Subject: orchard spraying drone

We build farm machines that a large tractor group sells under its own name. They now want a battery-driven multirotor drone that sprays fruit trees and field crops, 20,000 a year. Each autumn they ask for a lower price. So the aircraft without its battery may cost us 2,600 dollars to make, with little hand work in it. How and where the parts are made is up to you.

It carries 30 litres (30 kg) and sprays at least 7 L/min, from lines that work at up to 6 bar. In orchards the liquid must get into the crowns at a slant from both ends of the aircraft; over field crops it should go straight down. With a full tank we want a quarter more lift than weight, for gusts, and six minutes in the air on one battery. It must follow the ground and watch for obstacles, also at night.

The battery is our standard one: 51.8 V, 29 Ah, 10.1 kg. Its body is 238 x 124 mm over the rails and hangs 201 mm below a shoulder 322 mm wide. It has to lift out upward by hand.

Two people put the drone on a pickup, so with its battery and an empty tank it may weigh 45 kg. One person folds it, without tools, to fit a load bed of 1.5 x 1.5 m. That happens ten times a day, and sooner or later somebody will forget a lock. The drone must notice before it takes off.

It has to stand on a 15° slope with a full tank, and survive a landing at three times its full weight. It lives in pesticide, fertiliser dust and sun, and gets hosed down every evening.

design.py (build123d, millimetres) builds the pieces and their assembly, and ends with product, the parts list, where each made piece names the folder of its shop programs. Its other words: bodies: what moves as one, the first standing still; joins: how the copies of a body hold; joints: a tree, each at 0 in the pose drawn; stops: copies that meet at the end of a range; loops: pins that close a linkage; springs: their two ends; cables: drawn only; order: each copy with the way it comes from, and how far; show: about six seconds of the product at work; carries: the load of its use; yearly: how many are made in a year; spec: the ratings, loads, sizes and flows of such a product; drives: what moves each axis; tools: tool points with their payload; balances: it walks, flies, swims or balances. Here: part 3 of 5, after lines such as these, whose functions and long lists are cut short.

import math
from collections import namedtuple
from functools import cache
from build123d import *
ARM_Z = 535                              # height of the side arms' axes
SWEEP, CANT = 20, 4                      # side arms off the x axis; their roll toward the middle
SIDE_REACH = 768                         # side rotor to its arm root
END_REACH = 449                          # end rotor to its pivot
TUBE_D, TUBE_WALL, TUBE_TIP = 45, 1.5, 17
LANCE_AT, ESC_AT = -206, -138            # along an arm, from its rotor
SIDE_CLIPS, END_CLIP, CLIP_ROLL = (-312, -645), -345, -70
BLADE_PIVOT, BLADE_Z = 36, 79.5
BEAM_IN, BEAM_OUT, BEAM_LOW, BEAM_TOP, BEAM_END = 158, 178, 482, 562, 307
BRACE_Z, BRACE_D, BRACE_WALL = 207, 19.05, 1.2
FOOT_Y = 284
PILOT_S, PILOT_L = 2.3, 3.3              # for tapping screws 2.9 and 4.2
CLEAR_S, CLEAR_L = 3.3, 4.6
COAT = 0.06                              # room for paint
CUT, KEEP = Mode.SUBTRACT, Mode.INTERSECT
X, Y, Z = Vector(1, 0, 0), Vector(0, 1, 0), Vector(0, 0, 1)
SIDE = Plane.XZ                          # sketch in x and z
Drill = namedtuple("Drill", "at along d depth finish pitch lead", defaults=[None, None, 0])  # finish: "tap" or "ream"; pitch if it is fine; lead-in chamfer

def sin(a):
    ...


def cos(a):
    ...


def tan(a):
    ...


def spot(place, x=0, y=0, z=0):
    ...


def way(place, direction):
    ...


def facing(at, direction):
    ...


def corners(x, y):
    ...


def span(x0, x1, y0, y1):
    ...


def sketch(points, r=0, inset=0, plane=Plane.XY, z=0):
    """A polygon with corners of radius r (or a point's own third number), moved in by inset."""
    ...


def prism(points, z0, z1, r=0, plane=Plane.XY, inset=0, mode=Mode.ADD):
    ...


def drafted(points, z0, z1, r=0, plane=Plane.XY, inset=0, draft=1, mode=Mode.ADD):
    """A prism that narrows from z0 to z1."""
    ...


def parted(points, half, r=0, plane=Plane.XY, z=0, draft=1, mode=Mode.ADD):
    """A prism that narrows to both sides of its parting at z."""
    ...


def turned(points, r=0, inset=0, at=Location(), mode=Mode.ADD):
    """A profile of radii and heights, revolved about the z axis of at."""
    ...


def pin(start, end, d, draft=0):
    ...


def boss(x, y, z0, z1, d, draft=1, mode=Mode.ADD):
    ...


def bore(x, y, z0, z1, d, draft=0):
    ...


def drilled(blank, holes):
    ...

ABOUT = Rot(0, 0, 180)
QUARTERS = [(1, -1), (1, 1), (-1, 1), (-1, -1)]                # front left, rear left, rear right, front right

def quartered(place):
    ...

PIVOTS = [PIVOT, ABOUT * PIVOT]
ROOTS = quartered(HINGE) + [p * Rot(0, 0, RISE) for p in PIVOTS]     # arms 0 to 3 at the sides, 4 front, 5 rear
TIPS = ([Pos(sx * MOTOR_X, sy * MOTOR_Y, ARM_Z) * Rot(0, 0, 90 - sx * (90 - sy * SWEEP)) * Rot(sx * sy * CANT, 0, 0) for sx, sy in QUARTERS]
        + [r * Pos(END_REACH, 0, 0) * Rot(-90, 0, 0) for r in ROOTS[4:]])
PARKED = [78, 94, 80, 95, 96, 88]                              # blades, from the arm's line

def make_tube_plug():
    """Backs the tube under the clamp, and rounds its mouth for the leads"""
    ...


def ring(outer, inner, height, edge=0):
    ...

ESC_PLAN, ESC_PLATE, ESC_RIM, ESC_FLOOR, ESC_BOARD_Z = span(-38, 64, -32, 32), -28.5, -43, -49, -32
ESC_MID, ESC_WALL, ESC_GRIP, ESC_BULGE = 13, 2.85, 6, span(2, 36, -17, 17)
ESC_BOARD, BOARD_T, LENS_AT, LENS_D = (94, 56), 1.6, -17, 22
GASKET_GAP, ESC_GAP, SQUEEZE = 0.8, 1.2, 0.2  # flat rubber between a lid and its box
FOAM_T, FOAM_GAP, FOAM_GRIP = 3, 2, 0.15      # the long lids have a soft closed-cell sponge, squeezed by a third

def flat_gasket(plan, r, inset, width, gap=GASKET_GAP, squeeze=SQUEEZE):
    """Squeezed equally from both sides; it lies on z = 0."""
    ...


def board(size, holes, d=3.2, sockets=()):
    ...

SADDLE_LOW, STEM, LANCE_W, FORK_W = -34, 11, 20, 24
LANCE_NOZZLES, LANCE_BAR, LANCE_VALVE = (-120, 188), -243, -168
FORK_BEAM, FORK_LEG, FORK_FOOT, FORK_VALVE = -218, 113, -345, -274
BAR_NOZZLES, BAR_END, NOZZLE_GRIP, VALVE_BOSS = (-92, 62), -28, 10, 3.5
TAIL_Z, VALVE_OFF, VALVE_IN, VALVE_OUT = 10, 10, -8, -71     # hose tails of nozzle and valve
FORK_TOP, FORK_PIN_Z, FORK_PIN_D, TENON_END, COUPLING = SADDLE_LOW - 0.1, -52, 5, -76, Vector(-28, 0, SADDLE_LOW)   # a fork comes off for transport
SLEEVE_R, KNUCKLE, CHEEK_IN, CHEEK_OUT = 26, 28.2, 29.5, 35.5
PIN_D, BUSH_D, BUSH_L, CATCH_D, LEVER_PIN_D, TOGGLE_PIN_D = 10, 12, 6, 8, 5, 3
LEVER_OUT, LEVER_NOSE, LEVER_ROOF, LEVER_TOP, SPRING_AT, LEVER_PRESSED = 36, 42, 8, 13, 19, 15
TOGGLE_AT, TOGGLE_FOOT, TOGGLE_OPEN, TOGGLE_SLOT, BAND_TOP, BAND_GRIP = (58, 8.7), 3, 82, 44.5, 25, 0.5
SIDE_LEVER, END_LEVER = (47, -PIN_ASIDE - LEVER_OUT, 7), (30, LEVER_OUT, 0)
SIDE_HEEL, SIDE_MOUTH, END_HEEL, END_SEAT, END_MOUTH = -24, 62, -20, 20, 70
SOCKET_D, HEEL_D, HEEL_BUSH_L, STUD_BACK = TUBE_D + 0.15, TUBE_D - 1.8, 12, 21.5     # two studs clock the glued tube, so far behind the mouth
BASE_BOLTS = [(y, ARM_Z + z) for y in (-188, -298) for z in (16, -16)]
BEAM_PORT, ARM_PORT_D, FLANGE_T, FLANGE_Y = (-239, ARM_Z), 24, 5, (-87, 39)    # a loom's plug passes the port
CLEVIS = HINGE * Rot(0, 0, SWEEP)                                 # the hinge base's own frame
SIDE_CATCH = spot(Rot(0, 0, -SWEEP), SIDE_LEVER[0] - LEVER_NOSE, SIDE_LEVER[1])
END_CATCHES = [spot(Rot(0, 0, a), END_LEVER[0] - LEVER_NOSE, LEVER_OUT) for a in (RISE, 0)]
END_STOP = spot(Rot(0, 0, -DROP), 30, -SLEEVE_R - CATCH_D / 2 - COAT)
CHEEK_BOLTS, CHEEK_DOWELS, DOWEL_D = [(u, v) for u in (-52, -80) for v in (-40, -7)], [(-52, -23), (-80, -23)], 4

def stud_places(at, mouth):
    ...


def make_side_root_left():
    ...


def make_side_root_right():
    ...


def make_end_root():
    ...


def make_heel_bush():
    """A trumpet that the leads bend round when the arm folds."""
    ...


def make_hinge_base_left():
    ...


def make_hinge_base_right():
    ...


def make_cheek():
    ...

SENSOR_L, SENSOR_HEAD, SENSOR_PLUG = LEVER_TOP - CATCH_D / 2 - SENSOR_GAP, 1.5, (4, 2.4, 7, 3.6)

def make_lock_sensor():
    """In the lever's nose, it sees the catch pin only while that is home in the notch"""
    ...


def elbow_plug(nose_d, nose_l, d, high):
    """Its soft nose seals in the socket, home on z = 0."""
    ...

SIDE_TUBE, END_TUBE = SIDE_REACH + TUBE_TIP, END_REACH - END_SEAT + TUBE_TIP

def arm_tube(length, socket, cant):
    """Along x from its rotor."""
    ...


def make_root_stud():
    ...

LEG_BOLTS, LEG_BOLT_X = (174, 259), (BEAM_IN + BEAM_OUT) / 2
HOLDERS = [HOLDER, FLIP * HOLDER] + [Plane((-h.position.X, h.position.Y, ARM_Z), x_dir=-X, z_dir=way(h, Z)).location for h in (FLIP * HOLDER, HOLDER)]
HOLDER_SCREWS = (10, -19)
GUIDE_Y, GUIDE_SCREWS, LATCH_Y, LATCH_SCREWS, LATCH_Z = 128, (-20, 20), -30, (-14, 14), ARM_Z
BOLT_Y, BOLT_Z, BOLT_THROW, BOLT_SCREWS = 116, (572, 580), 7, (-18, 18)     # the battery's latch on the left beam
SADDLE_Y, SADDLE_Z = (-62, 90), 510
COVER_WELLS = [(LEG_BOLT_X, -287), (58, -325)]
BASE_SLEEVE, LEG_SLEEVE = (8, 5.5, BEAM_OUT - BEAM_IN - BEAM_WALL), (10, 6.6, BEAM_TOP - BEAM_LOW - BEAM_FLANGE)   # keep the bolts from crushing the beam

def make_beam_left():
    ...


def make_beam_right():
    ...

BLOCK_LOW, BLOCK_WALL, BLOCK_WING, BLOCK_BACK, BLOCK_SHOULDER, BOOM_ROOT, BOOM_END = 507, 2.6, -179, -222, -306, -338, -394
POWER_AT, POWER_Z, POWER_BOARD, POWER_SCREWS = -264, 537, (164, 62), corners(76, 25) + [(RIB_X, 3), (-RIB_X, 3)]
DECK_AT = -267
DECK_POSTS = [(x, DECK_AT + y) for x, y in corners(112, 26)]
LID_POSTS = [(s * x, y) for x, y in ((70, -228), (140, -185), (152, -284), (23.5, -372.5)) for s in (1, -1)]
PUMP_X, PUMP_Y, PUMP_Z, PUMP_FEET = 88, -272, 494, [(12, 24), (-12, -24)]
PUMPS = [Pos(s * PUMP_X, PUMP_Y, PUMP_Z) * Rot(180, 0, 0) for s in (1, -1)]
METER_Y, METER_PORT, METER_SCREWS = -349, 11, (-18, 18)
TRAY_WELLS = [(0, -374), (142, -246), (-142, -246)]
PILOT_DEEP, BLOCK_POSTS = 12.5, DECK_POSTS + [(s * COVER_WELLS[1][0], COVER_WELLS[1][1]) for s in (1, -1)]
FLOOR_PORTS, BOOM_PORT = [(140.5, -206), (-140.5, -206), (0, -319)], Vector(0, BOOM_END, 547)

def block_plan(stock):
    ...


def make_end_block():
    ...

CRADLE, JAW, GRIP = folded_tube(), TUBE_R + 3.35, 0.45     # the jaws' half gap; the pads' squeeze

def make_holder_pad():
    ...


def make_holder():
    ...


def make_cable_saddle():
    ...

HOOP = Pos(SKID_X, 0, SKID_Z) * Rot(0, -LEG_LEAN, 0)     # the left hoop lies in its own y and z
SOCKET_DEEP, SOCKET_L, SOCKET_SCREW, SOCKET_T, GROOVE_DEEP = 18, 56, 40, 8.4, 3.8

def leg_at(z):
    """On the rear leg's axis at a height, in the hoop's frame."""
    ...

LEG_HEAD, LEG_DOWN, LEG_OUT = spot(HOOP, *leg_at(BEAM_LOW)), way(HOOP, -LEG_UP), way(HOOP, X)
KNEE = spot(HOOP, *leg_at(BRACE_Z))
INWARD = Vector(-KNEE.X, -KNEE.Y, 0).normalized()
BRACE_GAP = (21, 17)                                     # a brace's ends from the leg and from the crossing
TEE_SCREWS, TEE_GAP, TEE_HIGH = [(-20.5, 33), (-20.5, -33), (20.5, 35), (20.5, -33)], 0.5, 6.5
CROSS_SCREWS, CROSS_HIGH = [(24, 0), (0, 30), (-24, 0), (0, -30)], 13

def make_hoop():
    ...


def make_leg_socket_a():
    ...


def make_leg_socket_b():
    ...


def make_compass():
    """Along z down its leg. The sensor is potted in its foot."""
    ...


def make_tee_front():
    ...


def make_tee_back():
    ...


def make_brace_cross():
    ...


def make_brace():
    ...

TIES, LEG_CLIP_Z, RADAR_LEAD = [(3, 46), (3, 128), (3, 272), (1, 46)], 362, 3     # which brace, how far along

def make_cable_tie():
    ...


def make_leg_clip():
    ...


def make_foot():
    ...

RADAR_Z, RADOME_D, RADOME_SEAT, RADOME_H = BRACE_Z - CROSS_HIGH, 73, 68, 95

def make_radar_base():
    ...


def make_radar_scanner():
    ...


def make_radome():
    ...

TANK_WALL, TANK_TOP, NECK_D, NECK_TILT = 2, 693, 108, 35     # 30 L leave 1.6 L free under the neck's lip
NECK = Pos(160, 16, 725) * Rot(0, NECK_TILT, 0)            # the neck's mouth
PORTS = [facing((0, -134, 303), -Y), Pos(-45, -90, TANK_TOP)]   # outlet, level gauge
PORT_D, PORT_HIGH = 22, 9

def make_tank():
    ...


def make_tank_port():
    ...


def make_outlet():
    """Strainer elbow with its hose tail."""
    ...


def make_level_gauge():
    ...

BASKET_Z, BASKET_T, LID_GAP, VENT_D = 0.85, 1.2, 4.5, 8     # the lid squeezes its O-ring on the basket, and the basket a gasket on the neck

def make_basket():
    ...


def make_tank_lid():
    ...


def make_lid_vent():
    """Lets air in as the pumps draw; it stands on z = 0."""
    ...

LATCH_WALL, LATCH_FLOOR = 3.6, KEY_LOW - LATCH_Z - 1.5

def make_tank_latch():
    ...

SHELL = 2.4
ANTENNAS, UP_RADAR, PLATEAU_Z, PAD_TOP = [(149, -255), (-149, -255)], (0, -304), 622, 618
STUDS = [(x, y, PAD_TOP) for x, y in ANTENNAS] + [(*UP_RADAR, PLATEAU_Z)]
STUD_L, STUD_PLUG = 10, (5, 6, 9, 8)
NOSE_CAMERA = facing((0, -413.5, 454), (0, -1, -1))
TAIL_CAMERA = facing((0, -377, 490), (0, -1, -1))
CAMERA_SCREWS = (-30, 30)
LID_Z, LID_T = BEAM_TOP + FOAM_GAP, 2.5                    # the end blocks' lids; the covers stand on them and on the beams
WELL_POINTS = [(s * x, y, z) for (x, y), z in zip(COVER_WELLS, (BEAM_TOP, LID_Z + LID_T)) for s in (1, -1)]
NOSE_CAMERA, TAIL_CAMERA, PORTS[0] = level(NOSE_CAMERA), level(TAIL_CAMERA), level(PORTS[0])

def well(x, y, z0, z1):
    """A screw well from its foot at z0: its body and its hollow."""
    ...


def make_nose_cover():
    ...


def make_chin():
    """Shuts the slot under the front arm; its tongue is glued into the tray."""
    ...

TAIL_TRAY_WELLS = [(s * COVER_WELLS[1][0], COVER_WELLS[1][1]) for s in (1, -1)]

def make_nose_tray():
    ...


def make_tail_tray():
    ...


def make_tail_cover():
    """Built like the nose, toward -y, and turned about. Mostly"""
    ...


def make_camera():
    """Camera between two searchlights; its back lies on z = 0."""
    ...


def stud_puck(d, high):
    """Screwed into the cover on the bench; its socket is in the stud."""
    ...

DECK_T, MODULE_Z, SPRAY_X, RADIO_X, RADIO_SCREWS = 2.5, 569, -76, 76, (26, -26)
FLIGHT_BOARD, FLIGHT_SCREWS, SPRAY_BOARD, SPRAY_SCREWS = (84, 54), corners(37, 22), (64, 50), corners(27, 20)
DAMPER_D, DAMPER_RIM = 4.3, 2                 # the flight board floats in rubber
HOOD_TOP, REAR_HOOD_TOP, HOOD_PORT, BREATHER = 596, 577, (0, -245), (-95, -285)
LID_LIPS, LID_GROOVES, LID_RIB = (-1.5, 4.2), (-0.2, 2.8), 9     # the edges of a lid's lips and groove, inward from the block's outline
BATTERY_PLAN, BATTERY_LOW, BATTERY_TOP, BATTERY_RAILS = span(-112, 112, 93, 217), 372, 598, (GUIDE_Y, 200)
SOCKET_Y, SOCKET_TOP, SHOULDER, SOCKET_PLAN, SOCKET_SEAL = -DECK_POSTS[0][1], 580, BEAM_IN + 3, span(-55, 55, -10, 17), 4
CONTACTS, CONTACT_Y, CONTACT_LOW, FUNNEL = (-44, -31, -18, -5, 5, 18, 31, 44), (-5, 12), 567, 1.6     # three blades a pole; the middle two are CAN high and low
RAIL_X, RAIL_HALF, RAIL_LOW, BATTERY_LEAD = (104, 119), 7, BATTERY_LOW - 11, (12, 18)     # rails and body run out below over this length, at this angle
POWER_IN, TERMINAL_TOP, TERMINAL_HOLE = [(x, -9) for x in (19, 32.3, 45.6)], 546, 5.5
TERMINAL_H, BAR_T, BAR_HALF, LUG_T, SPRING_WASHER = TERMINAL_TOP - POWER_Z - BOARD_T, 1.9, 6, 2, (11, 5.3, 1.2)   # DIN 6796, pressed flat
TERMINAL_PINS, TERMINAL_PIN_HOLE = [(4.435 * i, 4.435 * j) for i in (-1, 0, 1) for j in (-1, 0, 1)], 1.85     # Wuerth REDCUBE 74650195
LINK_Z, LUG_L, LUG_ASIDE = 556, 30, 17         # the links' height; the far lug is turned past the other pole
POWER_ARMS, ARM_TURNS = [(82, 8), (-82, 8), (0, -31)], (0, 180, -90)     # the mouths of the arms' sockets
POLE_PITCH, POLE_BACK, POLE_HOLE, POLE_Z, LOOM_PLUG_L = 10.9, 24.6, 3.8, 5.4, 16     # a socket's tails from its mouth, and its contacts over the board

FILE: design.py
FLIGHT_PLUGS, FLIGHT_ANTENNAS, SPRAY_PLUGS = (-2.5, -22, 19.5), [(20, 22), (-20, 22)], (-16, -3.5, 7, 17)     # along the front edges


def make_deck():
    """Carries flight board, spray board and radio over the distribution board"""
    top = BEAM_TOP + DECK_T
    with BuildPart() as part:
        drafted(corners(118, 30), BEAM_TOP, top, 4)
        for x, y in FLIGHT_SCREWS + [(SPRAY_X + x, y) for x, y in SPRAY_SCREWS] + [(RADIO_X, y) for y in RADIO_SCREWS]:
            boss(x, y, top - 1, MODULE_Z, 7, 2)
            bore(x, y, BEAM_TOP, MODULE_Z, PILOT_S)
        for x, y in DECK_POSTS:
            bore(x, y - DECK_AT, BEAM_TOP, top, CLEAR_L)
        for mid in (0, SPRAY_X):
            prism([(mid + x, y) for x, y in corners(18, 14)], BEAM_TOP, top, 4, mode=CUT)
    return part.part


def hood(top, inset):
    """The raised middle of a lid, drawn in round the two screws at its back."""
    (x, y), back = LID_POSTS[0], BLOCK_BACK + LID_T - LID_LIPS[1]
    half = [(x - 6, back, 3), (x - 6, y - 5, 1), (x + 6, y - 5, 1), (x + 6, back, 3), (122.8, back, 6), (122.8, -308, 6), (80, -317, 20)]
    return drafted(half + [(-u, v, r) for u, v, r in half[::-1]], LID_Z, top - inset, inset=inset, mode=Mode.PRIVATE)


def block_lid(top, opening):
    """The gasket is wedged in a groove over the block's rim, and collars on the posts set its squeeze"""
    (outer, inner), low = LID_LIPS, BEAM_TOP + 0.4
    with BuildPart() as part:
        prism(block_plan(0), low, LID_Z + LID_T, inset=outer)
        prism(block_plan(0), low, LID_Z, inset=inner, mode=CUT)
        add(prism(block_plan(0), low, LID_Z, inset=LID_GROOVES[0], mode=Mode.PRIVATE) - prism(block_plan(0), low, LID_Z, inset=LID_GROOVES[1], mode=Mode.PRIVATE), mode=CUT)
        for s in (1, -1):   # an upstand keeps each wing flat between its screws
            edge, end, t = BEAM_IN - outer - 0.3, BLOCK_WING - outer - 0.3, LID_T - 0.1
            rib = [(128, end, 0), (edge, end, 5.2), (edge, BLOCK_SHOULDER + 5, 0), (edge - t, BLOCK_SHOULDER + 5, 0), (edge - t, end - t, 5.2 - t), (128, end - t, 0)]
            drafted([(s * x, y, r) for x, y, r in rib], LID_Z + LID_T, LID_Z + LID_T + LID_RIB)
        add(hood(top, 0))
        add([hood(top, LID_T), opening, pin((*BREATHER, top), (*BREATHER, top - LID_T), VENT_D)], mode=CUT)
        for x, y in LID_POSTS + BLOCK_POSTS[4:]:
            boss(x, y, LID_Z, BEAM_TOP, 6.2, 0)
            bore(x, y, BEAM_TOP, LID_Z + LID_T, CLEAR_L, -1)
    return part.part


def make_module_lid():
    return block_lid(HOOD_TOP, pin((*HOOD_PORT, HOOD_TOP), (*HOOD_PORT, LID_Z), ARM_PORT_D))


def make_rear_lid():
    """Built toward -y, and turned about."""
    return block_lid(REAR_HOOD_TOP, prism([(x, -SOCKET_Y - y) for x, y in SOCKET_PLAN], LID_Z, SOCKET_TOP, 3, inset=-0.5, mode=Mode.PRIVATE))


BLOCK_GASKET, SOCKET_GASKET, ESC_GASKET = (block_plan(0), 0, LID_GROOVES[0] - FOAM_GRIP, LID_GROOVES[1] - LID_GROOVES[0] + 2 * FOAM_GRIP, FOAM_GAP, 1 - FOAM_GAP / FOAM_T), (SOCKET_PLAN, 3, -SOCKET_SEAL, SOCKET_SEAL - 0.6), (ESC_PLAN, 5, 0.3, ESC_WALL - 0.3, ESC_GAP)


def make_block_gasket():
    return flat_gasket(*BLOCK_GASKET)


def make_socket_gasket():
    return flat_gasket(*SOCKET_GASKET)


def make_esc_gasket():
    return flat_gasket(*ESC_GASKET)


def make_flight_board():
    return board(FLIGHT_BOARD, FLIGHT_SCREWS, DAMPER_D, FLIGHT_PLUGS)


def make_spray_board():
    return board(SPRAY_BOARD, SPRAY_SCREWS, sockets=SPRAY_PLUGS[:1])


ARM_MOUTHS = [Pos(*mouth, BOARD_T) * Rot(0, 0, turn) for mouth, turn in zip(POWER_ARMS, ARM_TURNS)]
LOOM_NOSE = [(y, POLE_Z + z) for y, z in ((-9.3, -3.8), (9.3, -3.8), (9.3, 1.2), (6.7, 3.8), (-9.3, 3.8))]   # it goes in one way only


def make_power_board():
    tails = [spot(mouth, -POLE_BACK, s * POLE_PITCH / 2) for mouth in ARM_MOUTHS for s in (1, -1)]
    pins = [(s * x + u, y + v, BOARD_T) for x, y in POWER_IN for s in (1, -1) for u, v in TERMINAL_PINS]
    return drilled(board(POWER_BOARD, POWER_SCREWS), [Drill(at, -Z, d, BOARD_T) for holes, d in ((tails, POLE_HOLE), (pins, TERMINAL_PIN_HOLE)) for at in holes])


def make_arm_socket():
    """Lies on the board, its mouth at the origin"""
    with BuildPart() as part:
        prism(span(-10.7, 10.7, 0, 2 * POLE_Z - 0.2), -14, 0, 1, Plane.YZ)
        prism(LOOM_NOSE, -9, 0, plane=Plane.YZ, inset=0.03, mode=CUT)   # grips its plug
        for y in (POLE_PITCH / 2, -POLE_PITCH / 2):
            with BuildLine() as path:
                FilletPolyline((-14, y, POLE_Z), (-POLE_BACK, y, POLE_Z), (-POLE_BACK, y, -BOARD_T - 0.6), radius=3.6)
            with BuildSketch(Plane(path.wire() @ 0, z_dir=path.wire() % 0)):
                Circle(POLE_HOLE / 2 - 0.1)
            sweep(path=path.wire())
    return part.part


def make_loom_plug():
    """It passes an arm's port"""
    with BuildPart() as part:
        prism(LOOM_NOSE, -9, 0, plane=Plane.YZ)
        prism(span(-10.1, 10.1, POLE_Z - 4.7, POLE_Z + 4.7), 0, LOOM_PLUG_L, 2, Plane.YZ)
    return part.part


def make_terminal():
    """Its top lies on z = 0"""
    with BuildPart() as part:
        prism(corners(5, 5), -TERMINAL_H, 0, 0.5)
        for x, y in TERMINAL_PINS:
            boss(x, y, -TERMINAL_H, -TERMINAL_H - BOARD_T - 0.6, 1.1, 0)
        bore(0, 0, -TERMINAL_H - BOARD_T - 0.6, 0, 5)
    return part.part


BAR_HOLES = [(x - POWER_IN[1][0], 0) for x, y in POWER_IN]
BAR_PLAN = corners(BAR_HOLES[-1][0] + BAR_HALF, BAR_HALF)


def make_bus_bar():
    """Shares a link's current among a pole's three terminals on the front board"""
    with BuildPart() as part:
        prism(BAR_PLAN, 0, BAR_T, 3)
        for x, y in BAR_HOLES:
            bore(x, y, 0, BAR_T, TERMINAL_HOLE)
    return part.part


def make_link_lug():
    """Its palm lies on z = 0, and its sleeved barrel stands clear above the board's parts"""
    high = LINK_Z - TERMINAL_TOP - BAR_T
    with BuildPart() as part:
        prism([(-6, -6, 5.5), (8, -6, 0), (8, 6, 0), (-6, 6, 5.5)], 0, LUG_T)
        prism([(6.5, 0), (8.5, 0), (14, high), (11.5, high), (6.5, LUG_T)], -5, 5, plane=SIDE)
        add(pin((11, 0, high), (LUG_L, 0, high), 11))
        bore(0, 0, 0, LUG_T, TERMINAL_HOLE)
    return part.part


def make_damper():
    with BuildPart() as part:
        turned(span(1.6, 3.5, 0, BOARD_T + 2 * DAMPER_RIM))
        turned(span(DAMPER_D / 2 + 0.1, 4, DAMPER_RIM, DAMPER_RIM + BOARD_T), mode=CUT)
    return part.part


def make_radio():
    with BuildPart() as part:
        prism(corners(28, 22), 0, 18, 4)
        prism(corners(6, 29.5), 0, 3, 3)
        for y in RADIO_SCREWS:
            bore(0, y, 0, 3, CLEAR_S)
    return part.part


SEAL_Z = REAR_HOOD_TOP - LID_T - GASKET_GAP

def make_battery_socket():
    """Funnels lead the blades into floating contacts. Its bus bars are screwed to the board's terminals from above, before the lid goes on"""
    row = -POWER_AT - POWER_IN[0][1] - SOCKET_Y
    with BuildPart() as part:
        prism(span(-118, 118, -4.5, 7), BEAM_TOP, BEAM_TOP + 3, 3)
        prism(SOCKET_PLAN, BEAM_TOP, SEAL_Z, 3, inset=-SOCKET_SEAL)
        prism(SOCKET_PLAN, SEAL_Z, SOCKET_TOP, 3)
        for x in CONTACTS:
            slot = span(x - 1.1, x + 1.1, CONTACT_Y[0] - 1, CONTACT_Y[1] + 1)
            prism(slot, CONTACT_LOW - 1, SOCKET_TOP, mode=CUT)
            drafted(slot, SOCKET_TOP, SOCKET_TOP - FUNNEL / tan(25), inset=-FUNNEL, draft=25, mode=CUT)
        for s in (1, -1):
            bar = [(15, BEAM_TOP), (15, TERMINAL_TOP, 4), (row + BAR_HALF, TERMINAL_TOP), (row + BAR_HALF, TERMINAL_TOP + BAR_T), (15 + BAR_T, TERMINAL_TOP + BAR_T, 4 - BAR_T), (15 + BAR_T, BEAM_TOP)]
            prism(bar, s * (POWER_IN[0][0] - BAR_HALF), s * (POWER_IN[-1][0] + BAR_HALF), plane=Plane.YZ)
            for x, y in POWER_IN:
                bore(s * x, row, TERMINAL_TOP, TERMINAL_TOP + BAR_T, TERMINAL_HOLE)
        for x, y in DECK_POSTS[:2]:
            bore(x, 0, BEAM_TOP, SOCKET_TOP, CLEAR_L)
    return part.part


def make_battery():
    with BuildPart() as part:
        lead, angle = BATTERY_LEAD
        prism(BATTERY_PLAN, BATTERY_LOW + lead, BATTERY_TOP, 8)
        drafted(BATTERY_PLAN, BATTERY_LOW + lead, BATTERY_LOW, 8, draft=angle)
        prism(span(-SHOULDER, SHOULDER, 93, 166), BEAM_TOP, BATTERY_TOP, 12)   # rests on the beams
        prism(span(SHOULDER - 7, SHOULDER, BOLT_Y - 7, BOLT_Y + 7), BOLT_Z[0] - 0.4, BOLT_Z[1] + 1, mode=CUT)
        prism(span(-60, 60, 210, SOCKET_Y + 18), SOCKET_TOP + 0.5, BATTERY_TOP - 2, 5)
        for x in CONTACTS:   # blades with bevelled tips
            blade = span(x - 1, x + 1, *(SOCKET_Y + y for y in CONTACT_Y))
            prism(blade, CONTACT_LOW + 2, SOCKET_TOP + 0.5)
            drafted(blade, CONTACT_LOW + 2, CONTACT_LOW, draft=20)
        for s in (1, -1):
            for y in BATTERY_RAILS:
                rail = span(*(s * x for x in RAIL_X), y - RAIL_HALF, y + RAIL_HALF)
                prism(rail, RAIL_LOW + lead, BEAM_TOP, 4.5)
                drafted(rail, RAIL_LOW + lead, RAIL_LOW, 4.5, draft=angle)
        prism([(-70, BATTERY_TOP, 0), (70, BATTERY_TOP, 0), (60, BATTERY_TOP + 36), (-60, BATTERY_TOP + 36)], -165, -145, 8, SIDE)   # handle
        prism([(-56, BATTERY_TOP, 0), (56, BATTERY_TOP, 0), (50, BATTERY_TOP + 25), (-50, BATTERY_TOP + 25)], -165, -145, 5, SIDE, mode=CUT)
        boss(95, 185, BATTERY_TOP, BATTERY_TOP + 2, 16, 0)   # power button
    return part.part


def make_battery_latch():
    low, high = BOLT_Z
    with BuildPart() as part:
        prism(span(SHOULDER + 1, 178, -23, 23), BEAM_TOP, BEAM_TOP + 3, 3)
        prism(span(SHOULDER + 1, 188, -9, 9), BEAM_TOP, high + 2.5, 2)
        prism(span(SHOULDER, 186, -6.2, 6.2), low - 0.1, high + 0.1, mode=CUT)
        prism(span(170, 176 + BOLT_THROW, -4.2, 4.2), high, high + 3, mode=CUT)
        for y in BOLT_SCREWS:
            bore(LEG_BOLT_X, y, BEAM_TOP, BEAM_TOP + 3, CLEAR_L)
    return part.part


def make_battery_bolt():
    """The battery pushes it back by its ramp; a thumb, by its knob."""
    low, high = BOLT_Z
    with BuildPart() as part:
        prism([(SHOULDER - 6, low), (178, low), (178, high), (SHOULDER + 0.6, high), (SHOULDER - 6, low + 1)], -6, 6, plane=SIDE)
        prism(span(170, 176, -4, 4), high, high + 10)
    return part.part


GUIDE_DEEP, GUIDE_PLAN = BEAM_IN - 112.4, span(-32, 32, -26, 26)
SLOT_HALF, SLOT_DEEP, SLOT_STRAIGHT, SLOT_FLARE = RAIL_HALF + 0.5, 7, 14, 22     # the slot flares at both ends, since one guide serves both sides


def guide_slot(wall=0):
    """The rail's way, grown by wall."""
    flare, floor = (30 - SLOT_STRAIGHT) * tan(SLOT_FLARE), GUIDE_DEEP - SLOT_DEEP - wall
    side = [(flare, -30), (0, -SLOT_STRAIGHT), (0, SLOT_STRAIGHT), (flare, 30)]
    plan = [(s * (SLOT_HALF + wall + out), s * y) for s in (1, -1) for out, y in side]
    depth = [(y, floor - out) for out, y in side] + [(30, GUIDE_DEEP), (-30, GUIDE_DEEP)]
    return drafted(plan, GUIDE_DEEP, floor - flare, mode=Mode.PRIVATE) & prism(depth, -20, 20, plane=Plane.YZ, mode=Mode.PRIVATE)


def make_battery_guide():
    """Stands on the beam's inner face, z toward the battery"""
    with BuildPart() as part:
        drafted(GUIDE_PLAN, 0, GUIDE_DEEP, 5)
        drafted(GUIDE_PLAN, 0, GUIDE_DEEP - 2.5, 5, inset=2.5, mode=CUT)
        add(guide_slot(2.6) & drafted(GUIDE_PLAN, 0, GUIDE_DEEP - 1, 5, inset=1, mode=Mode.PRIVATE))
        add(guide_slot(), mode=CUT)
        for x in GUIDE_SCREWS:
            body, hollows = well(x, 0, 0, GUIDE_DEEP)
            add(body)
            add(hollows, mode=CUT)
    return part.part


# ---------------------------------------------------------------- plunger pump: x along the plunger, z toward the motor
PLUNGER_D, PLUNGER_L, THROW, CAM_D, CAM_Z = 14, 67, 2.2, 11.96, (1, 11)
CAM_BEARING, CRANK_ROOM = (18, 12, 4), 24     # 6701, which rolls in the plunger's yoke
PLUNGER_R, PLUNGER_LEAD, YOKE = PLUNGER_D / 2 - 0.02, (0.5, 1.6), CAM_BEARING[0] + 0.08
GUIDE_D, GUIDE_L, GUIDE_AT, SEAL_W = 16, 8, 14, 4     # the plunger runs in two bushes, and through a lip seal in each head
BARREL, HEAD_AT, HEAD_SPIGOT, HEAD_SCREWS, HEAD_FLANGE, VALVE_AT, VALVE_SEAT = 25, 22, 20, (17, -17), 3, 39, 13
PUMP_MOTOR_Z, PUMP_MOTOR_SCREWS, PUMP_FLANGE, PUMP_SHAFT, PUMP_FLAT = 14, (17, -17), 2, 5, 2
VALVE_THREAD, VALVE_BORE, ELBOW, DOME_AT = 10, 6.5, 13, 23


def pump_bores(s):
    r = GUIDE_D / 2
    seat = turned([(0, 0), (r - 0.8, 0), (r - 0.6, GUIDE_AT), (r, GUIDE_AT), (r, GUIDE_AT + GUIDE_L), (r + 0.2, BARREL), (0, BARREL)], at=Rot(0, 90 * s, 0), mode=Mode.PRIVATE)
    return [seat] + [pin((s * HEAD_AT, y, 0), (s * 10, y, 0), PILOT_S + 0.15, 0.6) for y in HEAD_SCREWS]


def make_pump_case():
    with BuildPart() as part:
        add([pin((-BARREL, 0, 0), (BARREL, 0, 0), HEAD_SPIGOT - 0.2), pin((-HEAD_AT, 0, 0), (HEAD_AT, 0, 0), 22)])
        add([pin((s * 8, y, 0), (s * HEAD_AT, y, 0), 6.6) for s in (1, -1) for y in HEAD_SCREWS])
        parted([(-7, 22), (10, 33), (21, 26), (21, -8), (7, -22), (-10, -33), (-21, -26), (-21, 8)], PUMP_FLANGE, 5, draft=3)
        boss(0, 0, 0, PUMP_MOTOR_Z, CRANK_ROOM + 5.6)
        for y in PUMP_MOTOR_SCREWS:
            boss(0, y, 0, PUMP_MOTOR_Z, 7.6)
            bore(0, y, PUMP_MOTOR_Z, -PUMP_FLANGE, 3.7, 0.6)
        for x, y in PUMP_FEET:
            boss(x, y, 0, PUMP_Z - BLOCK_LOW, 9.4)
            bore(x, y, PUMP_Z - BLOCK_LOW, PUMP_FLANGE, 4.9, 0.6)
        bore(0, 0, PUMP_MOTOR_Z, 0, CRANK_ROOM, 1)
        drafted(span(-18, -9, -1.5, 1.5), PUMP_MOTOR_Z, PUMP_MOTOR_Z - 1.5, draft=3, mode=CUT)
        for s in (1, -1):   # a worn seal drips here, clear of bush, bearing and motor
            drafted(span(s * (HEAD_AT + 0.5), s * (BARREL + 2), -1.7, 1.7), 11, 6, draft=2, mode=CUT)
        add(pump_bores(1) + pump_bores(-1), mode=CUT)
    return part.part


def head_room():
    r, floor = HEAD_SPIGOT / 2, BARREL + SEAL_W + 0.3
    return turned([(0, HEAD_AT), (r + 0.5, HEAD_AT), (r + 0.05, HEAD_AT + 1.6), (r, floor), (7.4, floor), (7.2, 44.5), (2, 46), (0, 46)], at=Rot(0, 90, 0), mode=Mode.PRIVATE)


HEAD_HOLES = ([Drill((VALVE_AT, VALVE_SEAT, 0), -Y, VALVE_THREAD, 2 * VALVE_SEAT, "tap", 1)]
              + [Drill((HEAD_AT + HEAD_FLANGE + 1, y, 0), -X, CLEAR_S, HEAD_FLANGE + 2) for y in HEAD_SCREWS])


def head_ports():
    return [pin((VALVE_AT, s * VALVE_SEAT, 0), (VALVE_AT, 0, 0), VALVE_THREAD - 1.1, 1) for s in (1, -1)]


def head_moulding():
    with BuildPart() as part:
        turned([(0, HEAD_AT), (13, HEAD_AT), (13, BARREL + 6), (10.6, BARREL + 8), (10.4, 47.5, 3), (2, 49), (0, 49)], at=Rot(0, 90, 0))
        prism([(22, -2.5), (22, 2.5), (0, 11, 9), (-22, 2.5), (-22, -2.5), (0, -11, 9)], HEAD_AT, HEAD_AT + HEAD_FLANGE, 2, Plane.YZ)
        for s in (1, -1):
            add(pin((VALVE_AT, 0, 0), (VALVE_AT, s * VALVE_SEAT, 0), 15.4, 1))
        add([head_room(), *head_ports()], mode=CUT)
        drafted(span(HEAD_AT - 2, HEAD_AT + 2.2, -1.7, 1.7), 14, 8, draft=2, mode=CUT)   # drain
    return part.part


def make_pump_head():
    return drilled(head_moulding(), HEAD_HOLES)


def make_plunger_seal():
    """Its lips look toward +z, the liquid."""
    inner, outer = PLUNGER_R - 0.2, HEAD_SPIGOT / 2 + 0.2
    with BuildPart() as part:
        turned([(inner, 0), (outer, 0), (outer, SEAL_W), (outer - 1.1, SEAL_W), (outer - 1.5, 2.5), (inner + 1.5, 2.5), (inner + 1.1, SEAL_W), (inner, SEAL_W)])
    return part.part


def make_outlet_valve():
    r = VALVE_THREAD / 2
    with BuildPart() as part:
        turned([(2, -5.5), (r, -5.5), (r, 0), (7, 0), (7, 8), (3, 8), (3, 16), (2, 16)])
    return part.part


def make_inlet_valve():
    r = VALVE_THREAD / 2
    with BuildPart() as part:
        turned([(0, -5.5), (r, -5.5), (r, 0), (7, 0), (7, DOME_AT), (r, DOME_AT), (r, DOME_AT - 6.5), (0, DOME_AT - 6.5)])
        add(pin((0, 0, ELBOW), (17, 0, ELBOW), 6.4))
        add([pin((0, 0, -6), (0, 0, DOME_AT), VALVE_BORE), pin((0, 0, ELBOW), (17, 0, ELBOW), 4.8)], mode=CUT)
    return part.part


def make_suction_dome():
    """Its air takes the plunger's pulses, so that only the valve's own 20 mm of liquid is started and stopped."""
    r = VALVE_THREAD / 2
    with BuildPart() as part:
        turned([(VALVE_BORE / 2, -5), (r, -5), (r, 0), (10, 0), (10, 15, 3), (0, 15), (0, 2), (VALVE_BORE / 2, 2)])
    return part.part


RELIEF_AT, RELIEF_RETURN = (PUMP_X - VALVE_AT, METER_Y + METER_PORT), -34
RELIEF_SCREW = Vector(COVER_WELLS[1]) - Vector(RELIEF_AT)


def make_relief_valve():
    """Joins a pump's two delivery hoses; over 6 bar it lets the liquid back to the suction side."""
    run = PUMP_Z - BLOCK_LOW
    with BuildPart() as part:
        prism(span(-14, 14, -8, RELIEF_SCREW.Y + 4.5), -3, 0, 3)
        turned([(0, 0), (8, 0), (8, -40), (5, -42), (5, -48, 1), (0, -48)])
        add([pin((-17, 0, run), (17, 0, run), 6.4), *[pin((0, 0, z), (0, 17, z), 6.4) for z in (run, RELIEF_RETURN)]])
        for s in (1, -1):
            bore(s * RELIEF_SCREW.X, RELIEF_SCREW.Y, -3, 0, CLEAR_L)
    return part.part


def make_plunger():
    r, end, (radial, long) = PLUNGER_R, PLUNGER_L / 2, PLUNGER_LEAD
    half = [(r, end - long), (r - radial, end), (0, end)]
    with BuildPart() as part:
        turned([(p, -z) for p, z in half[::-1]] + half, at=Rot(0, 90, 0))
        prism(corners(YOKE / 2, 10), 0, 10, mode=CUT)
    return part.part


def shaft_section(z0, z1, play=0):
    return pin((0, 0, z0), (0, 0, z1), PUMP_SHAFT + play) - prism(span(-5, 5, PUMP_FLAT + play / 2, 5), z0, z1, mode=Mode.PRIVATE)


def make_pump_cam():
    with BuildPart() as part:
        boss(0, THROW, *CAM_Z, CAM_D, 0)
        add(shaft_section(*CAM_Z, -0.03), mode=CUT)
    return part.part


def make_pump_stator():
    with BuildPart() as part:
        turned([(2.6, 0), (21, 0), (21, 5), (18, 5), (18, 22), (2.6, 22)])
        for y in PUMP_MOTOR_SCREWS:
            bore(0, y, 0, 5, 3)
    return part.part


def make_pump_rotor():
    with BuildPart() as part:
        turned([(0, -3), (PUMP_SHAFT / 2, -3), (PUMP_SHAFT / 2, 22.1), (18.5, 22.1), (18.5, 6), (21, 6), (21, 25, 2), (0, 25)])
        add(shaft_section(CAM_Z[0] - PUMP_MOTOR_Z, -3))
    return part.part


def make_flowmeter():
    with BuildPart() as part:
        prism(corners(12, 17), -30, 0, 4)
        prism(corners(24, 7), -3, 0, 3)
        for y in (METER_PORT, -METER_PORT):
            add(pin((-26, y, PUMP_Z - BLOCK_LOW), (26, y, PUMP_Z - BLOCK_LOW), 7))
        for x in METER_SCREWS:
            bore(x, 0, -3, 0, CLEAR_L)
    return part.part


# ---------------------------------------------------------------- standard parts
def screw(d, length, head_d, head_h, crown=0.1):
    with BuildPart() as part:
        turned([(0, -length), (d * 0.38, -length), (d / 2, d * 0.12 - length), (d / 2, 0), (head_d / 2, 0), (head_d / 2, head_h * (1 - crown)),
                (head_d / 2 - head_h * crown, head_h), (0, head_h)])
        extrude(sketch([(d * 0.36 * cos(a), d * 0.36 * sin(a)) for a in range(0, 360, 60)], z=head_h), head_h / 2, dir=-Z, mode=CUT)
    return part.part


def cap_screw(d, length):
    return screw(d, length, {3: 5.5, 4: 7, 5: 8.5, 6: 10}[d], d)


def button_screw(d, length):
    return screw(d, length, {3: 5.7, 4: 7.6, 5: 9.5, 6: 10.5}[d], 0.55 * d, 0.7)


def tapping_screw(d, length):
    head = d * 1.9
    with BuildPart() as part:
        turned([(0, -length), (d * 0.1, -length), (d / 2, d * 0.8 - length), (d / 2, 0), (head / 2, 0), (head / 2, d * 0.48), (head / 3.1, d * 0.83), (0, d * 0.83)])
        for a, b in ((0.45, 0.1), (0.1, 0.45)):
            prism(corners(a * d, b * d), d * 0.45, d, mode=CUT)
    return part.part


def dowel(d, length):
    with BuildPart() as part:
        turned([(0, 0), (d * 0.4, 0), (d / 2, d * 0.1), (d / 2, length - d * 0.1), (d * 0.4, length), (0, length)])
    return part.part


def o_ring(bore_d, cord):
    with BuildPart() as part:
        Torus((bore_d + cord) / 2, cord / 2)
    return part.part


def cable_bush(d, length, rim, holes=(), grip=0.2):
    """An open bush, or one that seals round its cables (x, y and diameter of each)."""
    inner = 0 if holes else d / 2 - 0.7
    with BuildPart() as part:
        turned([(inner, -length), (d / 2 - 0.1, -length), (d / 2 + grip, 2 * grip - length), (d / 2 + grip, 0), (rim, 0), (rim, 1), (inner, 1, inner and 0.6)])
        for x, y, hole in holes:
            bore(x, y, -length, 1, hole)
    return part.part


def make_e_clip():
    with BuildPart() as part:
        turned(span(4.5, 9.25, 0, 1.1))
        prism(span(0, 10, -3.8, 3.8), 0, 1.1, mode=CUT)
    return part.part


# ---------------------------------------------------------------- places of the copies
OVER = Rot(180, 0, 0)
ROTORS = [tip * Rot(0, 0, a) for tip, a in zip(TIPS, PARKED)]
BLADES = [rotor * Rot(0, 0, a) * Pos(BLADE_PIVOT, 0, 0) for rotor in ROTORS for a in (0, 180)]
ESCS = [tip * Pos(ESC_AT, 0, 0) for tip in TIPS]
LANCES = [tip * Pos(LANCE_AT, 0, 0) for tip in TIPS]
STRAPS = [p for pair in zip(ESCS, LANCES) for p in pair]
FORK_PINS = [fork * facing((0, -FORK_W / 2, FORK_PIN_Z), -Y) for fork in LANCES[4:]]
BARS = [fork * Pos(x, 0, FORK_FOOT) for fork in LANCES[4:] for x in (FORK_LEG, -FORK_LEG)]
VALVES = ([lance * Rot(0, 0, 90 + 90 * sx * sy) * Pos(0, LANCE_W / 2 + VALVE_BOSS, LANCE_VALVE) for lance, (sx, sy) in zip(LANCES, QUARTERS)]
          + [bar * Pos(0, FORK_W / 2 + VALVE_BOSS, FORK_VALVE - FORK_FOOT) for bar in BARS])


def aimed(seat, valve):
    """A nozzle turned on its seat so that its tail points to the valve's outlet."""
    outlet = min((spot(seat.inverse() * valve, x, VALVE_OFF) for x in (22, -22)), key=lambda p: p.length)
    return seat * Rot(0, 0, round(math.degrees(math.atan2(outlet.Y, outlet.X))))


SEATS = [lance * Pos(x, 0, LANCE_BAR) for lance in LANCES[:4] for x in LANCE_NOZZLES] + [bar * Pos(x, 0, BAR_END) for bar in BARS for x in BAR_NOZZLES]
NOZZLES = [aimed(seat, VALVES[k // 2]) for k, seat in enumerate(SEATS)]
CLIPS = [tip * Pos(x, 0, 0) for tip in TIPS[:4] for x in SIDE_CLIPS] + [tip * Pos(END_CLIP, 0, 0) * Rot(CLIP_ROLL, 0, 0) for tip in TIPS[4:]]
CLEVISES = quartered(CLEVIS)
HANDS = [1, 1, -1, -1]
LEVERS = [root * Pos(*SIDE_LEVER[:2], hand * SIDE_LEVER[2]) * OVER for root, hand in zip(ROOTS, HANDS)] + [root * Pos(END_LEVER) for root in ROOTS[4:]]
PINS = [root * OVER if way(root, Z).Z < -0.5 else root for root in ROOTS]     # heads up
CATCHES = [c * Pos(SIDE_CATCH) for c in CLEVISES] + [p * Pos(c) for p in PIVOTS for c in [*END_CATCHES, END_STOP]]
TOGGLES = [lever * Pos(*TOGGLE_AT, 0) for lever in LEVERS]
SENSORS = [lever * facing((-LEVER_NOSE, LEVER_TOP, 0), Y) for lever in LEVERS]
CANTS, REACHES = [sx * sy * CANT for sx, sy in QUARTERS] + [90, 90], [SIDE_REACH] * 4 + [END_REACH - END_SEAT] * 2
SOCKETS, HEELS = [SIDE_MOUTH] * 4 + [END_MOUTH - END_SEAT] * 2, [SIDE_HEEL] * 4 + [END_HEEL - END_SEAT] * 2
BEDS = [Plane(spot(tip, -reach), x_dir=way(tip, X), z_dir=way(tip, X).cross(way(lever, Y))).location for tip, reach, lever in zip(TIPS, REACHES, LEVERS)]   # the tubes' seats, y toward the lever
BANDS = [bed * Pos(spot(bed.inverse() * toggle, TOGGLE_FOOT).X, 0, 0) * Rot(0, 90, 0) for bed, toggle in zip(BEDS, TOGGLES)]
HEEL_BUSHES = [bed * facing((x, 0, 0), X) for bed, x in zip(BEDS, HEELS[:4] + [-HEEL_BUSH_L] * 2)]
ROOT_STUDS = [p for tip, reach, cant, socket in zip(TIPS, REACHES, CANTS, SOCKETS) for p in stud_places(tip * Pos(-reach, 0, 0) * Rot(-cant, 0, 0), socket)]
BASE_SCREWS = [facing((sx * (BEAM_OUT + FLANGE_T), -sy * y, z), X * sx) for sx, sy in QUARTERS for y, z in BASE_BOLTS]
CHEEK_SCREWS = [p * Pos(u, v, s * CHEEK_OUT) * Rot(90 - 90 * s, 0, 0) for p in PIVOTS for s in (1, -1) for u, v in CHEEK_BOLTS]
ENDS = [Location(), ABOUT]
ARM_PORTS = ([Plane((sx * (BEAM_OUT + FLANGE_T + 0.1), -sy * BEAM_PORT[0], BEAM_PORT[1]), x_dir=X * sx, z_dir=Z).location for sx, sy in QUARTERS]
             + [turn * Pos(BOOM_PORT) * Rot(0, 0, -90) for turn in ENDS])     # x outward, z up
PORT_BUSHES = [port * Plane.YZ.location * Rot(0, 0, 90 * (k < 4)) for k, port in enumerate(ARM_PORTS)]     # their holes in a row along the hinge's pin
PORT_BUSH_L, RODS = 28, (0, 3)                                    # the front side arms carry the rod antennas
LEG_POINTS = [(sx * LEG_BOLT_X, sy * y) for sx, sy in QUARTERS for y in LEG_BOLTS]
HOOPS = [turn * HOOP for turn in ENDS]
LEG_SOCKETS = [turn * Pos(LEG_HEAD.X, s * LEG_HEAD.Y, LEG_HEAD.Z) for s in (1, -1) for turn in ENDS]


def signed(v, sx, sy):
    return Vector(v.X * sx, v.Y * sy, v.Z)


def tee_place(sx, sy):
    up, inward = signed(-LEG_DOWN, sx, sy), signed(INWARD, sx, sy)
    return Plane(signed(KNEE, sx, sy), x_dir=inward - up * inward.dot(up), z_dir=inward.cross(up)).location


TEES = [tee_place(sx, sy) for sx, sy in QUARTERS]
BRACES = [Plane(signed(KNEE + INWARD * BRACE_GAP[0], sx, sy), x_dir=way(tee, Z), z_dir=signed(INWARD, sx, sy)).location for tee, (sx, sy) in zip(TEES, QUARTERS)]
TIE_PLACES = [Plane(spot(BRACES[q], z=along), x_dir=Z, z_dir=way(BRACES[q], Z)).location for q, along in TIES]
LEG_CLIP = Plane(signed(spot(HOOP, *leg_at(LEG_CLIP_Z)), -1, -1), x_dir=way(TEES[3], X), z_dir=signed(LEG_DOWN, -1, -1)).location
LEG_SCREWS = [facing(signed(LEG_HEAD + LEG_DOWN * SOCKET_SCREW + LEG_OUT * 18, sx, sy), signed(LEG_OUT, sx, sy)) for sx, sy in QUARTERS]
COMPASS = Plane(signed(LEG_HEAD, -1, -1), x_dir=signed(LEG_OUT, -1, -1), z_dir=signed(LEG_DOWN, -1, -1)).location
LATCHES = [Pos(s * (BEAM_OUT + COAT), LATCH_Y, LATCH_Z) * turn for s, turn in zip((1, -1), ENDS)]
SADDLES = [Pos(0, y, 0) * turn for turn in ENDS for y in SADDLE_Y]
GUIDES = [Plane((s * BEAM_IN, GUIDE_Y, ARM_Z), x_dir=Y, z_dir=-X * s).location for s in (1, -1)]
HEADS = [pump * turn for pump in PUMPS for turn in ENDS]
INLETS, OUTLETS = ([Plane(spot(head, VALVE_AT) + Y * s * VALVE_SEAT, x_dir=-Z, z_dir=Y * s).location for head in HEADS] for s in (1, -1))
CAMERAS = [NOSE_CAMERA, ABOUT * TAIL_CAMERA]
DECK_PLACE = Pos(0, DECK_AT, MODULE_Z)
FLOOR_Z = BLOCK_LOW + BLOCK_WALL
LINK_BUSHES = [Pos(FLOOR_PORTS[0][0], s * FLOOR_PORTS[0][1], FLOOR_Z) for s in (1, -1)]
FLOOR_BUSHES = [Pos(x, s * y, FLOOR_Z) for s in (1, -1) for x, y in FLOOR_PORTS[1:]] + [Pos(*HOOD_PORT, HOOD_TOP)]
LINK_HOLES, LEAD_HOLES = [(x, 0, 10) for x in (-5.6, 5.6)], [(0, 0, 4)] + [(7 * cos(a), 7 * sin(a), 3) for a in range(0, 360, 60)]
BREATHERS = [turn * Pos(*BREATHER, top) for turn, top in zip(ENDS, (HOOD_TOP, REAR_HOOD_TOP))]
ARM_HOLES = [(-6, 0, 4.5), (6, 0, 4.5), (0, 0, 3), (0, 5, 2)]     # in a port's bush: plus, minus, bus, and a rod antenna's lead
BOARDS = [turn * Pos(0, POWER_AT, POWER_Z) for turn in ENDS]
ARM_FEEDS = ((0, 0), (1, 1), (1, 0), (0, 1), (0, 2), (1, 2))      # each arm's board and socket
ARM_SOCKETS = [BOARDS[end] * ARM_MOUTHS[i] for end, i in ARM_FEEDS]
TERMINALS = [place * Pos(s * x, y, BOARD_T + TERMINAL_H) for place in BOARDS for s in (1, -1) for x, y in POWER_IN]
LUGGED = {2: 0, 3: -LUG_ASIDE, 11: 0, 6: LUG_ASIDE}               # the terminals that take a link, front then rear, and its lug's direction
LUGS = [Pos(spot(TERMINALS[k], z=BAR_T)) * Rot(0, 0, a) for k, a in LUGGED.items()]
WASHERS = [place * Pos(0, 0, BAR_T + LUG_T * (k in LUGGED)) for k, place in enumerate(TERMINALS)]
SENSOR_PLUGS = [lever * Plane((-LEVER_NOSE, LEVER_TOP + SENSOR_HEAD, 0), x_dir=X, z_dir=Y).location for lever in LEVERS]
STUD_PLUGS = [Plane((x, y, z - STUD_L), x_dir=(-x or 1, 0, 0), z_dir=-Z).location for x, y, z in STUDS]
RELIEFS = [Pos(s * RELIEF_AT[0], RELIEF_AT[1], BLOCK_LOW) for s in (1, -1)]

if __name__ == "__main__":
    def placed(piece, places):
        return [piece.moved(p) for p in places]

    def each(places, *local):
        return [p * q for p in places for q in local]

    def at_xy(points, z, turn=Location()):
        return [Pos(x, y, z) * turn for x, y in points]

    small, large = tapping_screw(2.9, 9.5), tapping_screw(4.2, 13)
    assembly = Compound(children=[
        Pos(LEG_BOLT_X, 0, 0) * make_beam_left(),  # Left beam-1
        Pos(-LEG_BOLT_X, 0, 0) * make_beam_right(),  # Right beam-1
        *placed(ring(*BASE_SLEEVE), each(BASE_SCREWS, Pos(0, 0, BEAM_IN - BEAM_OUT - FLANGE_T))),  # Base sleeve
        *placed(make_end_block(), ENDS),  # End block
        *placed(cable_bush(ARM_PORT_D, BLOCK_WALL, 13, LEAD_HOLES, 0.5), FLOOR_BUSHES),  # Floor bush
        *placed(cable_bush(ARM_PORT_D, BLOCK_WALL, 12.6, LINK_HOLES), LINK_BUSHES),  # Link bush
        *placed(cable_bush(ARM_PORT_D, PORT_BUSH_L, 13, ARM_HOLES[:3], 0.6), [p for k, p in enumerate(PORT_BUSHES) if k not in RODS]),  # Port bush
        *placed(cable_bush(ARM_PORT_D, PORT_BUSH_L, 13, ARM_HOLES, 0.6), [PORT_BUSHES[k] for k in RODS]),  # Antenna port bush
        *placed(make_hinge_base_left(), CLEVISES[:2]),  # Left hinge base
        *placed(make_hinge_base_right(), CLEVISES[2:]),  # Right hinge base
        *placed(ring(10, 5.3, 1), BASE_SCREWS),  # Base washer
        *placed(cap_screw(5, 35), each(BASE_SCREWS, Pos(0, 0, 1))),  # Base screw
        *placed(make_cheek(), each(PIVOTS, *[Pos(0, 0, s * (CHEEK_IN + CHEEK_OUT) / 2) for s in (1, -1)])),  # Pivot cheek
        *placed(button_screw(5, 12), CHEEK_SCREWS),  # Cheek screw
        *placed(dowel(DOWEL_D, 12), each(PIVOTS, *at_xy(CHEEK_DOWELS, CHEEK_OUT - 12))),  # Cheek dowel
        *placed(dowel(CATCH_D, 70), each(CATCHES, Pos(0, 0, -35))),  # Catch pin
        *placed(make_lock_sensor(), SENSORS),  # Lock sensor
        *placed(elbow_plug(*SENSOR_PLUG), SENSOR_PLUGS),  # Sensor plug
        *placed(make_holder(), HOLDERS),  # Arm holder
        *placed(make_holder_pad(), each(HOLDERS, Pos(CRADLE) * Pos(0, 0, -JAW), Pos(CRADLE) * OVER * Pos(0, 0, -JAW))),  # Holder pad
        *placed(tapping_screw(4.2, 9.5), each(HOLDERS, *[facing((4, 0, z), X) for z in HOLDER_SCREWS])),  # Holder screw
        *placed(make_cable_saddle(), SADDLES),  # Cable saddle
        *placed(tapping_screw(4.2, 9.5), each(SADDLES, facing((BEAM_OUT + COAT + 3, 0, SADDLE_Z), X))),  # Saddle screw

        *placed(make_hoop(), HOOPS),  # Landing hoop
        *placed(make_foot(), each(HOOPS, *[facing((0, y, 0), Y) for y in (FOOT_Y, -FOOT_Y)])),  # Foot
        *placed(make_leg_socket_a(), LEG_SOCKETS[:2]),  # Leg socket A
        *placed(make_leg_socket_b(), LEG_SOCKETS[2:]),  # Leg socket B
        *placed(tapping_screw(4.2, 9.5), LEG_SCREWS),  # Leg screw
        COMPASS * make_compass(),  # Compass-1
        *placed(ring(*LEG_SLEEVE), at_xy(LEG_POINTS, BEAM_LOW)),  # Leg sleeve
        *placed(ring(12, 6.4, 1.6), at_xy(LEG_POINTS, BEAM_TOP)),  # Leg washer
        *placed(cap_screw(6, 90), at_xy(LEG_POINTS, BEAM_TOP + 1.6)),  # Leg bolt
        *placed(make_brace(), BRACES),  # Brace
        *placed(make_cable_tie(), TIE_PLACES),  # Cable tie
        LEG_CLIP * make_leg_clip(),  # Leg clip-1
        *placed(make_tee_front(), TEES),  # Tee front
        *placed(make_tee_back(), TEES),  # Tee back
        *placed(tapping_screw(2.9, 13), each(TEES, *at_xy(TEE_SCREWS, TEE_HIGH))),  # Tee screw
        *placed(make_brace_cross(), [Pos(0, 0, BRACE_Z), Pos(0, 0, BRACE_Z) * OVER]),  # Brace cross
        *placed(cap_screw(4, 35), at_xy(CROSS_SCREWS, BRACE_Z + CROSS_HIGH)),  # Radar screw
        Pos(0, 0, RADAR_Z) * make_radar_base(),  # Radar base-1
        Pos(0, 0, RADAR_Z) * make_radar_scanner(),  # Radar scanner-1
        Pos(0, 0, RADAR_Z) * make_radome(),  # Radome-1

        Location() * make_tank(),  # Tank-1
        *placed(make_tank_port(), PORTS),  # Tank port
        PORTS[0] * Pos(0, 0, PORT_HIGH) * make_outlet(),  # Outlet strainer-1
        PORTS[1] * Pos(0, 0, PORT_HIGH) * make_level_gauge(),  # Level gauge-1
        NECK * Pos(0, 0, BASKET_Z) * make_basket(),  # Filler basket-1
        NECK * Pos(0, 0, BASKET_Z - 1) * ring(NECK_D, NECK_D - 5, 1),  # Basket gasket-1

        NECK * make_tank_lid(),  # Tank lid-1
        NECK * Pos(0, 0, 10.7) * make_lid_vent(),  # Lid vent-1
        NECK * Pos(0, 0, (BASKET_Z + BASKET_T + LID_GAP) / 2) * o_ring(100, 3),  # Lid seal-1
        *placed(make_tank_latch(), LATCHES),  # Tank latch
        *placed(large, each(LATCHES, *[facing((LATCH_WALL, y, 0), X) for y in LATCH_SCREWS])),  # Latch screw

        *placed(make_pump_case(), PUMPS),  # Pump case
        *placed(make_plunger(), PUMPS),  # Plunger
        *placed(ring(GUIDE_D + 0.08, PLUNGER_D + 0.06, GUIDE_L, 0.3), each(HEADS, facing((GUIDE_AT, 0, 0), X))),  # Plunger bush
        *placed(make_plunger_seal(), each(HEADS, facing((BARREL, 0, 0), X))),  # Plunger seal
        *placed(make_pump_head(), HEADS),  # Pump head
        *placed(tapping_screw(2.9, 13), each(HEADS, *[facing((HEAD_AT + HEAD_FLANGE, y, 0), X) for y in HEAD_SCREWS])),  # Head screw
        *placed(make_inlet_valve(), INLETS),  # Inlet valve
        *placed(make_suction_dome(), each(INLETS, Pos(0, 0, DOME_AT))),  # Suction dome
        *placed(make_outlet_valve(), OUTLETS),  # Outlet valve
        *placed(make_pump_cam(), PUMPS),  # Pump cam
        *placed(ring(*CAM_BEARING, 0.2), each(PUMPS, Pos(0, THROW, CAM_Z[0]))),  # Cam bearing
        *placed(make_pump_stator(), each(PUMPS, Pos(0, 0, PUMP_MOTOR_Z))),  # Pump stator
        *placed(make_pump_rotor(), each(PUMPS, Pos(0, 0, PUMP_MOTOR_Z))),  # Pump rotor
        *placed(cap_screw(3, 20), each(PUMPS, *[Pos(0, y, -PUMP_FLANGE) * OVER for y in PUMP_MOTOR_SCREWS])),  # Pump motor screw
        *placed(tapping_screw(4.2, 25), each(PUMPS, *at_xy(PUMP_FEET, PUMP_FLANGE))),  # Pump screw
        Pos(0, METER_Y, BLOCK_LOW) * make_flowmeter(),  # Flowmeter-1
        *placed(large, [Pos(x, METER_Y, BLOCK_LOW - 3) * OVER for x in METER_SCREWS]),  # Meter screw
        *placed(make_relief_valve(), RELIEFS),  # Relief valve
        *placed(large, at_xy(BLOCK_POSTS[4:], BLOCK_LOW - 3, OVER)),  # Relief screw

        *placed(make_power_board(), BOARDS),  # Power board
        *placed(make_arm_socket(), ARM_SOCKETS),  # Arm socket
        *placed(make_loom_plug(), ARM_SOCKETS),  # Loom plug
        *placed(make_terminal(), TERMINALS),  # Board terminal
        *placed(make_bus_bar(), TERMINALS[1:6:3]),  # Bus bar
        *placed(make_link_lug(), LUGS),  # Link lug
        *placed(ring(*SPRING_WASHER), WASHERS),  # Terminal washer
        *placed(button_screw(5, 10), each([p for k, p in enumerate(WASHERS) if k not in LUGGED], Pos(0, 0, SPRING_WASHER[2]))),  # Terminal screw
        *placed(button_screw(5, 12), each([WASHERS[k] for k in LUGGED], Pos(0, 0, SPRING_WASHER[2]))),  # Lug screw
        *placed(small, each(each(ENDS, Pos(0, POWER_AT, 0)), *at_xy(POWER_SCREWS, POWER_Z + BOARD_T))),  # Board screw
        Pos(0, DECK_AT, 0) * make_deck(),  # Deck-1
        *placed(large, at_xy(DECK_POSTS, BEAM_TOP + DECK_T)),  # Deck screw
        DECK_PLACE * Pos(0, 0, DAMPER_RIM) * make_flight_board(),  # Flight board-1
        *placed(make_damper(), each([DECK_PLACE], *at_xy(FLIGHT_SCREWS, 0))),  # Damper
        *placed(tapping_screw(2.9, 13), each([DECK_PLACE], *at_xy(FLIGHT_SCREWS, BOARD_T + 2 * DAMPER_RIM))),  # Module screw
        DECK_PLACE * Pos(SPRAY_X, 0, 0) * make_spray_board(),  # Spray board-1
        *placed(small, each([DECK_PLACE * Pos(SPRAY_X, 0, 0)], *at_xy(SPRAY_SCREWS, BOARD_T))),  # Spray board screw
        DECK_PLACE * Pos(RADIO_X, 0, 0) * make_radio(),  # Radio-1
        *placed(small, [DECK_PLACE * Pos(RADIO_X, y, 3) for y in RADIO_SCREWS]),  # Radio screw
        *placed(make_block_gasket(), each(ENDS, Pos(0, 0, BEAM_TOP))),  # Block gasket
        Location() * make_module_lid(),  # Module lid-1
        ABOUT * make_rear_lid(),  # Rear lid-1
        *placed(make_lid_vent(), BREATHERS),  # Breather
        *placed(large, each(ENDS, *at_xy(LID_POSTS, LID_Z + LID_T))),  # Lid screw
        Pos(0, SOCKET_Y, SEAL_Z) * make_socket_gasket(),  # Socket gasket-1
        Pos(0, SOCKET_Y, 0) * make_battery_socket(),  # Battery socket-1
        *placed(large, [Pos(x, SOCKET_Y, BEAM_TOP + 3) for x, y in DECK_POSTS[:2]]),  # Socket screw
        *placed(make_battery_guide(), GUIDES),  # Battery guide
        *placed(large, each(GUIDES, *[Pos(x, 0, 3) for x in GUIDE_SCREWS])),  # Guide screw
        Pos(0, BOLT_Y, 0) * make_battery_latch(),  # Battery latch-1
        Pos(0, BOLT_Y, 0) * make_battery_bolt(),  # Battery bolt-1
        *placed(tapping_screw(4.2, 9.5), [Pos(LEG_BOLT_X, BOLT_Y + y, BEAM_TOP + 3) for y in BOLT_SCREWS]),  # Battery latch screw
        Location() * make_battery(),  # Battery-1

        Location() * make_nose_cover(),  # Nose cover-1
        Location() * make_nose_tray(),  # Nose tray-1
        Location() * make_chin(),  # Chin-1
        ABOUT * make_tail_cover(),  # Tail cover-1
        ABOUT * make_tail_tray(),  # Tail tray-1
        *placed(tapping_screw(4.2, 16), each(ENDS, *[Pos(x, y, z + 3) for x, y, z in WELL_POINTS])),  # Cover screw
        *placed(large, at_xy(TRAY_WELLS, BLOCK_LOW - 3, OVER) + each([ABOUT], *at_xy(TAIL_TRAY_WELLS, BLOCK_LOW - 3, OVER))),  # Tray screw
        *placed(make_camera(), CAMERAS),  # Camera
        *placed(button_screw(3, 8), each(CAMERAS, *[Pos(x, 0, -SHELL) * OVER for x in CAMERA_SCREWS])),  # Camera screw
        *placed(stud_puck(38, 35), at_xy(ANTENNAS, PAD_TOP)),  # Positioning antenna
        Pos(*UP_RADAR, PLATEAU_Z) * stud_puck(44, 4),  # Upward radar-1
        *placed(elbow_plug(*STUD_PLUG), STUD_PLUGS[:2]),  # Antenna plug
        STUD_PLUGS[2] * elbow_plug(*STUD_PLUG),  # Radar plug-1

        *placed(make_side_root_left(), ROOTS[:2]),  # Left arm root
        *placed(make_side_root_right(), ROOTS[2:4]),  # Right arm root
        *placed(make_end_root(), ROOTS[4:]),  # End arm root
        *placed(arm_tube(SIDE_TUBE, SOCKETS[0], CANTS[0]), TIPS[0:4:2]),  # Side tube
        *placed(arm_tube(SIDE_TUBE, SOCKETS[1], CANTS[1]), TIPS[1:4:2]),  # Side tube B
        *placed(arm_tube(END_TUBE, SOCKETS[4], CANTS[4]), TIPS[4:]),  # End tube
        *placed(make_root_stud(), ROOT_STUDS),  # Root stud
        *placed(make_tube_plug(), each(TIPS, facing((TUBE_TIP, 0, 0), X))),  # Tube plug
        *placed(make_heel_bush(), HEEL_BUSHES),  # Heel bush
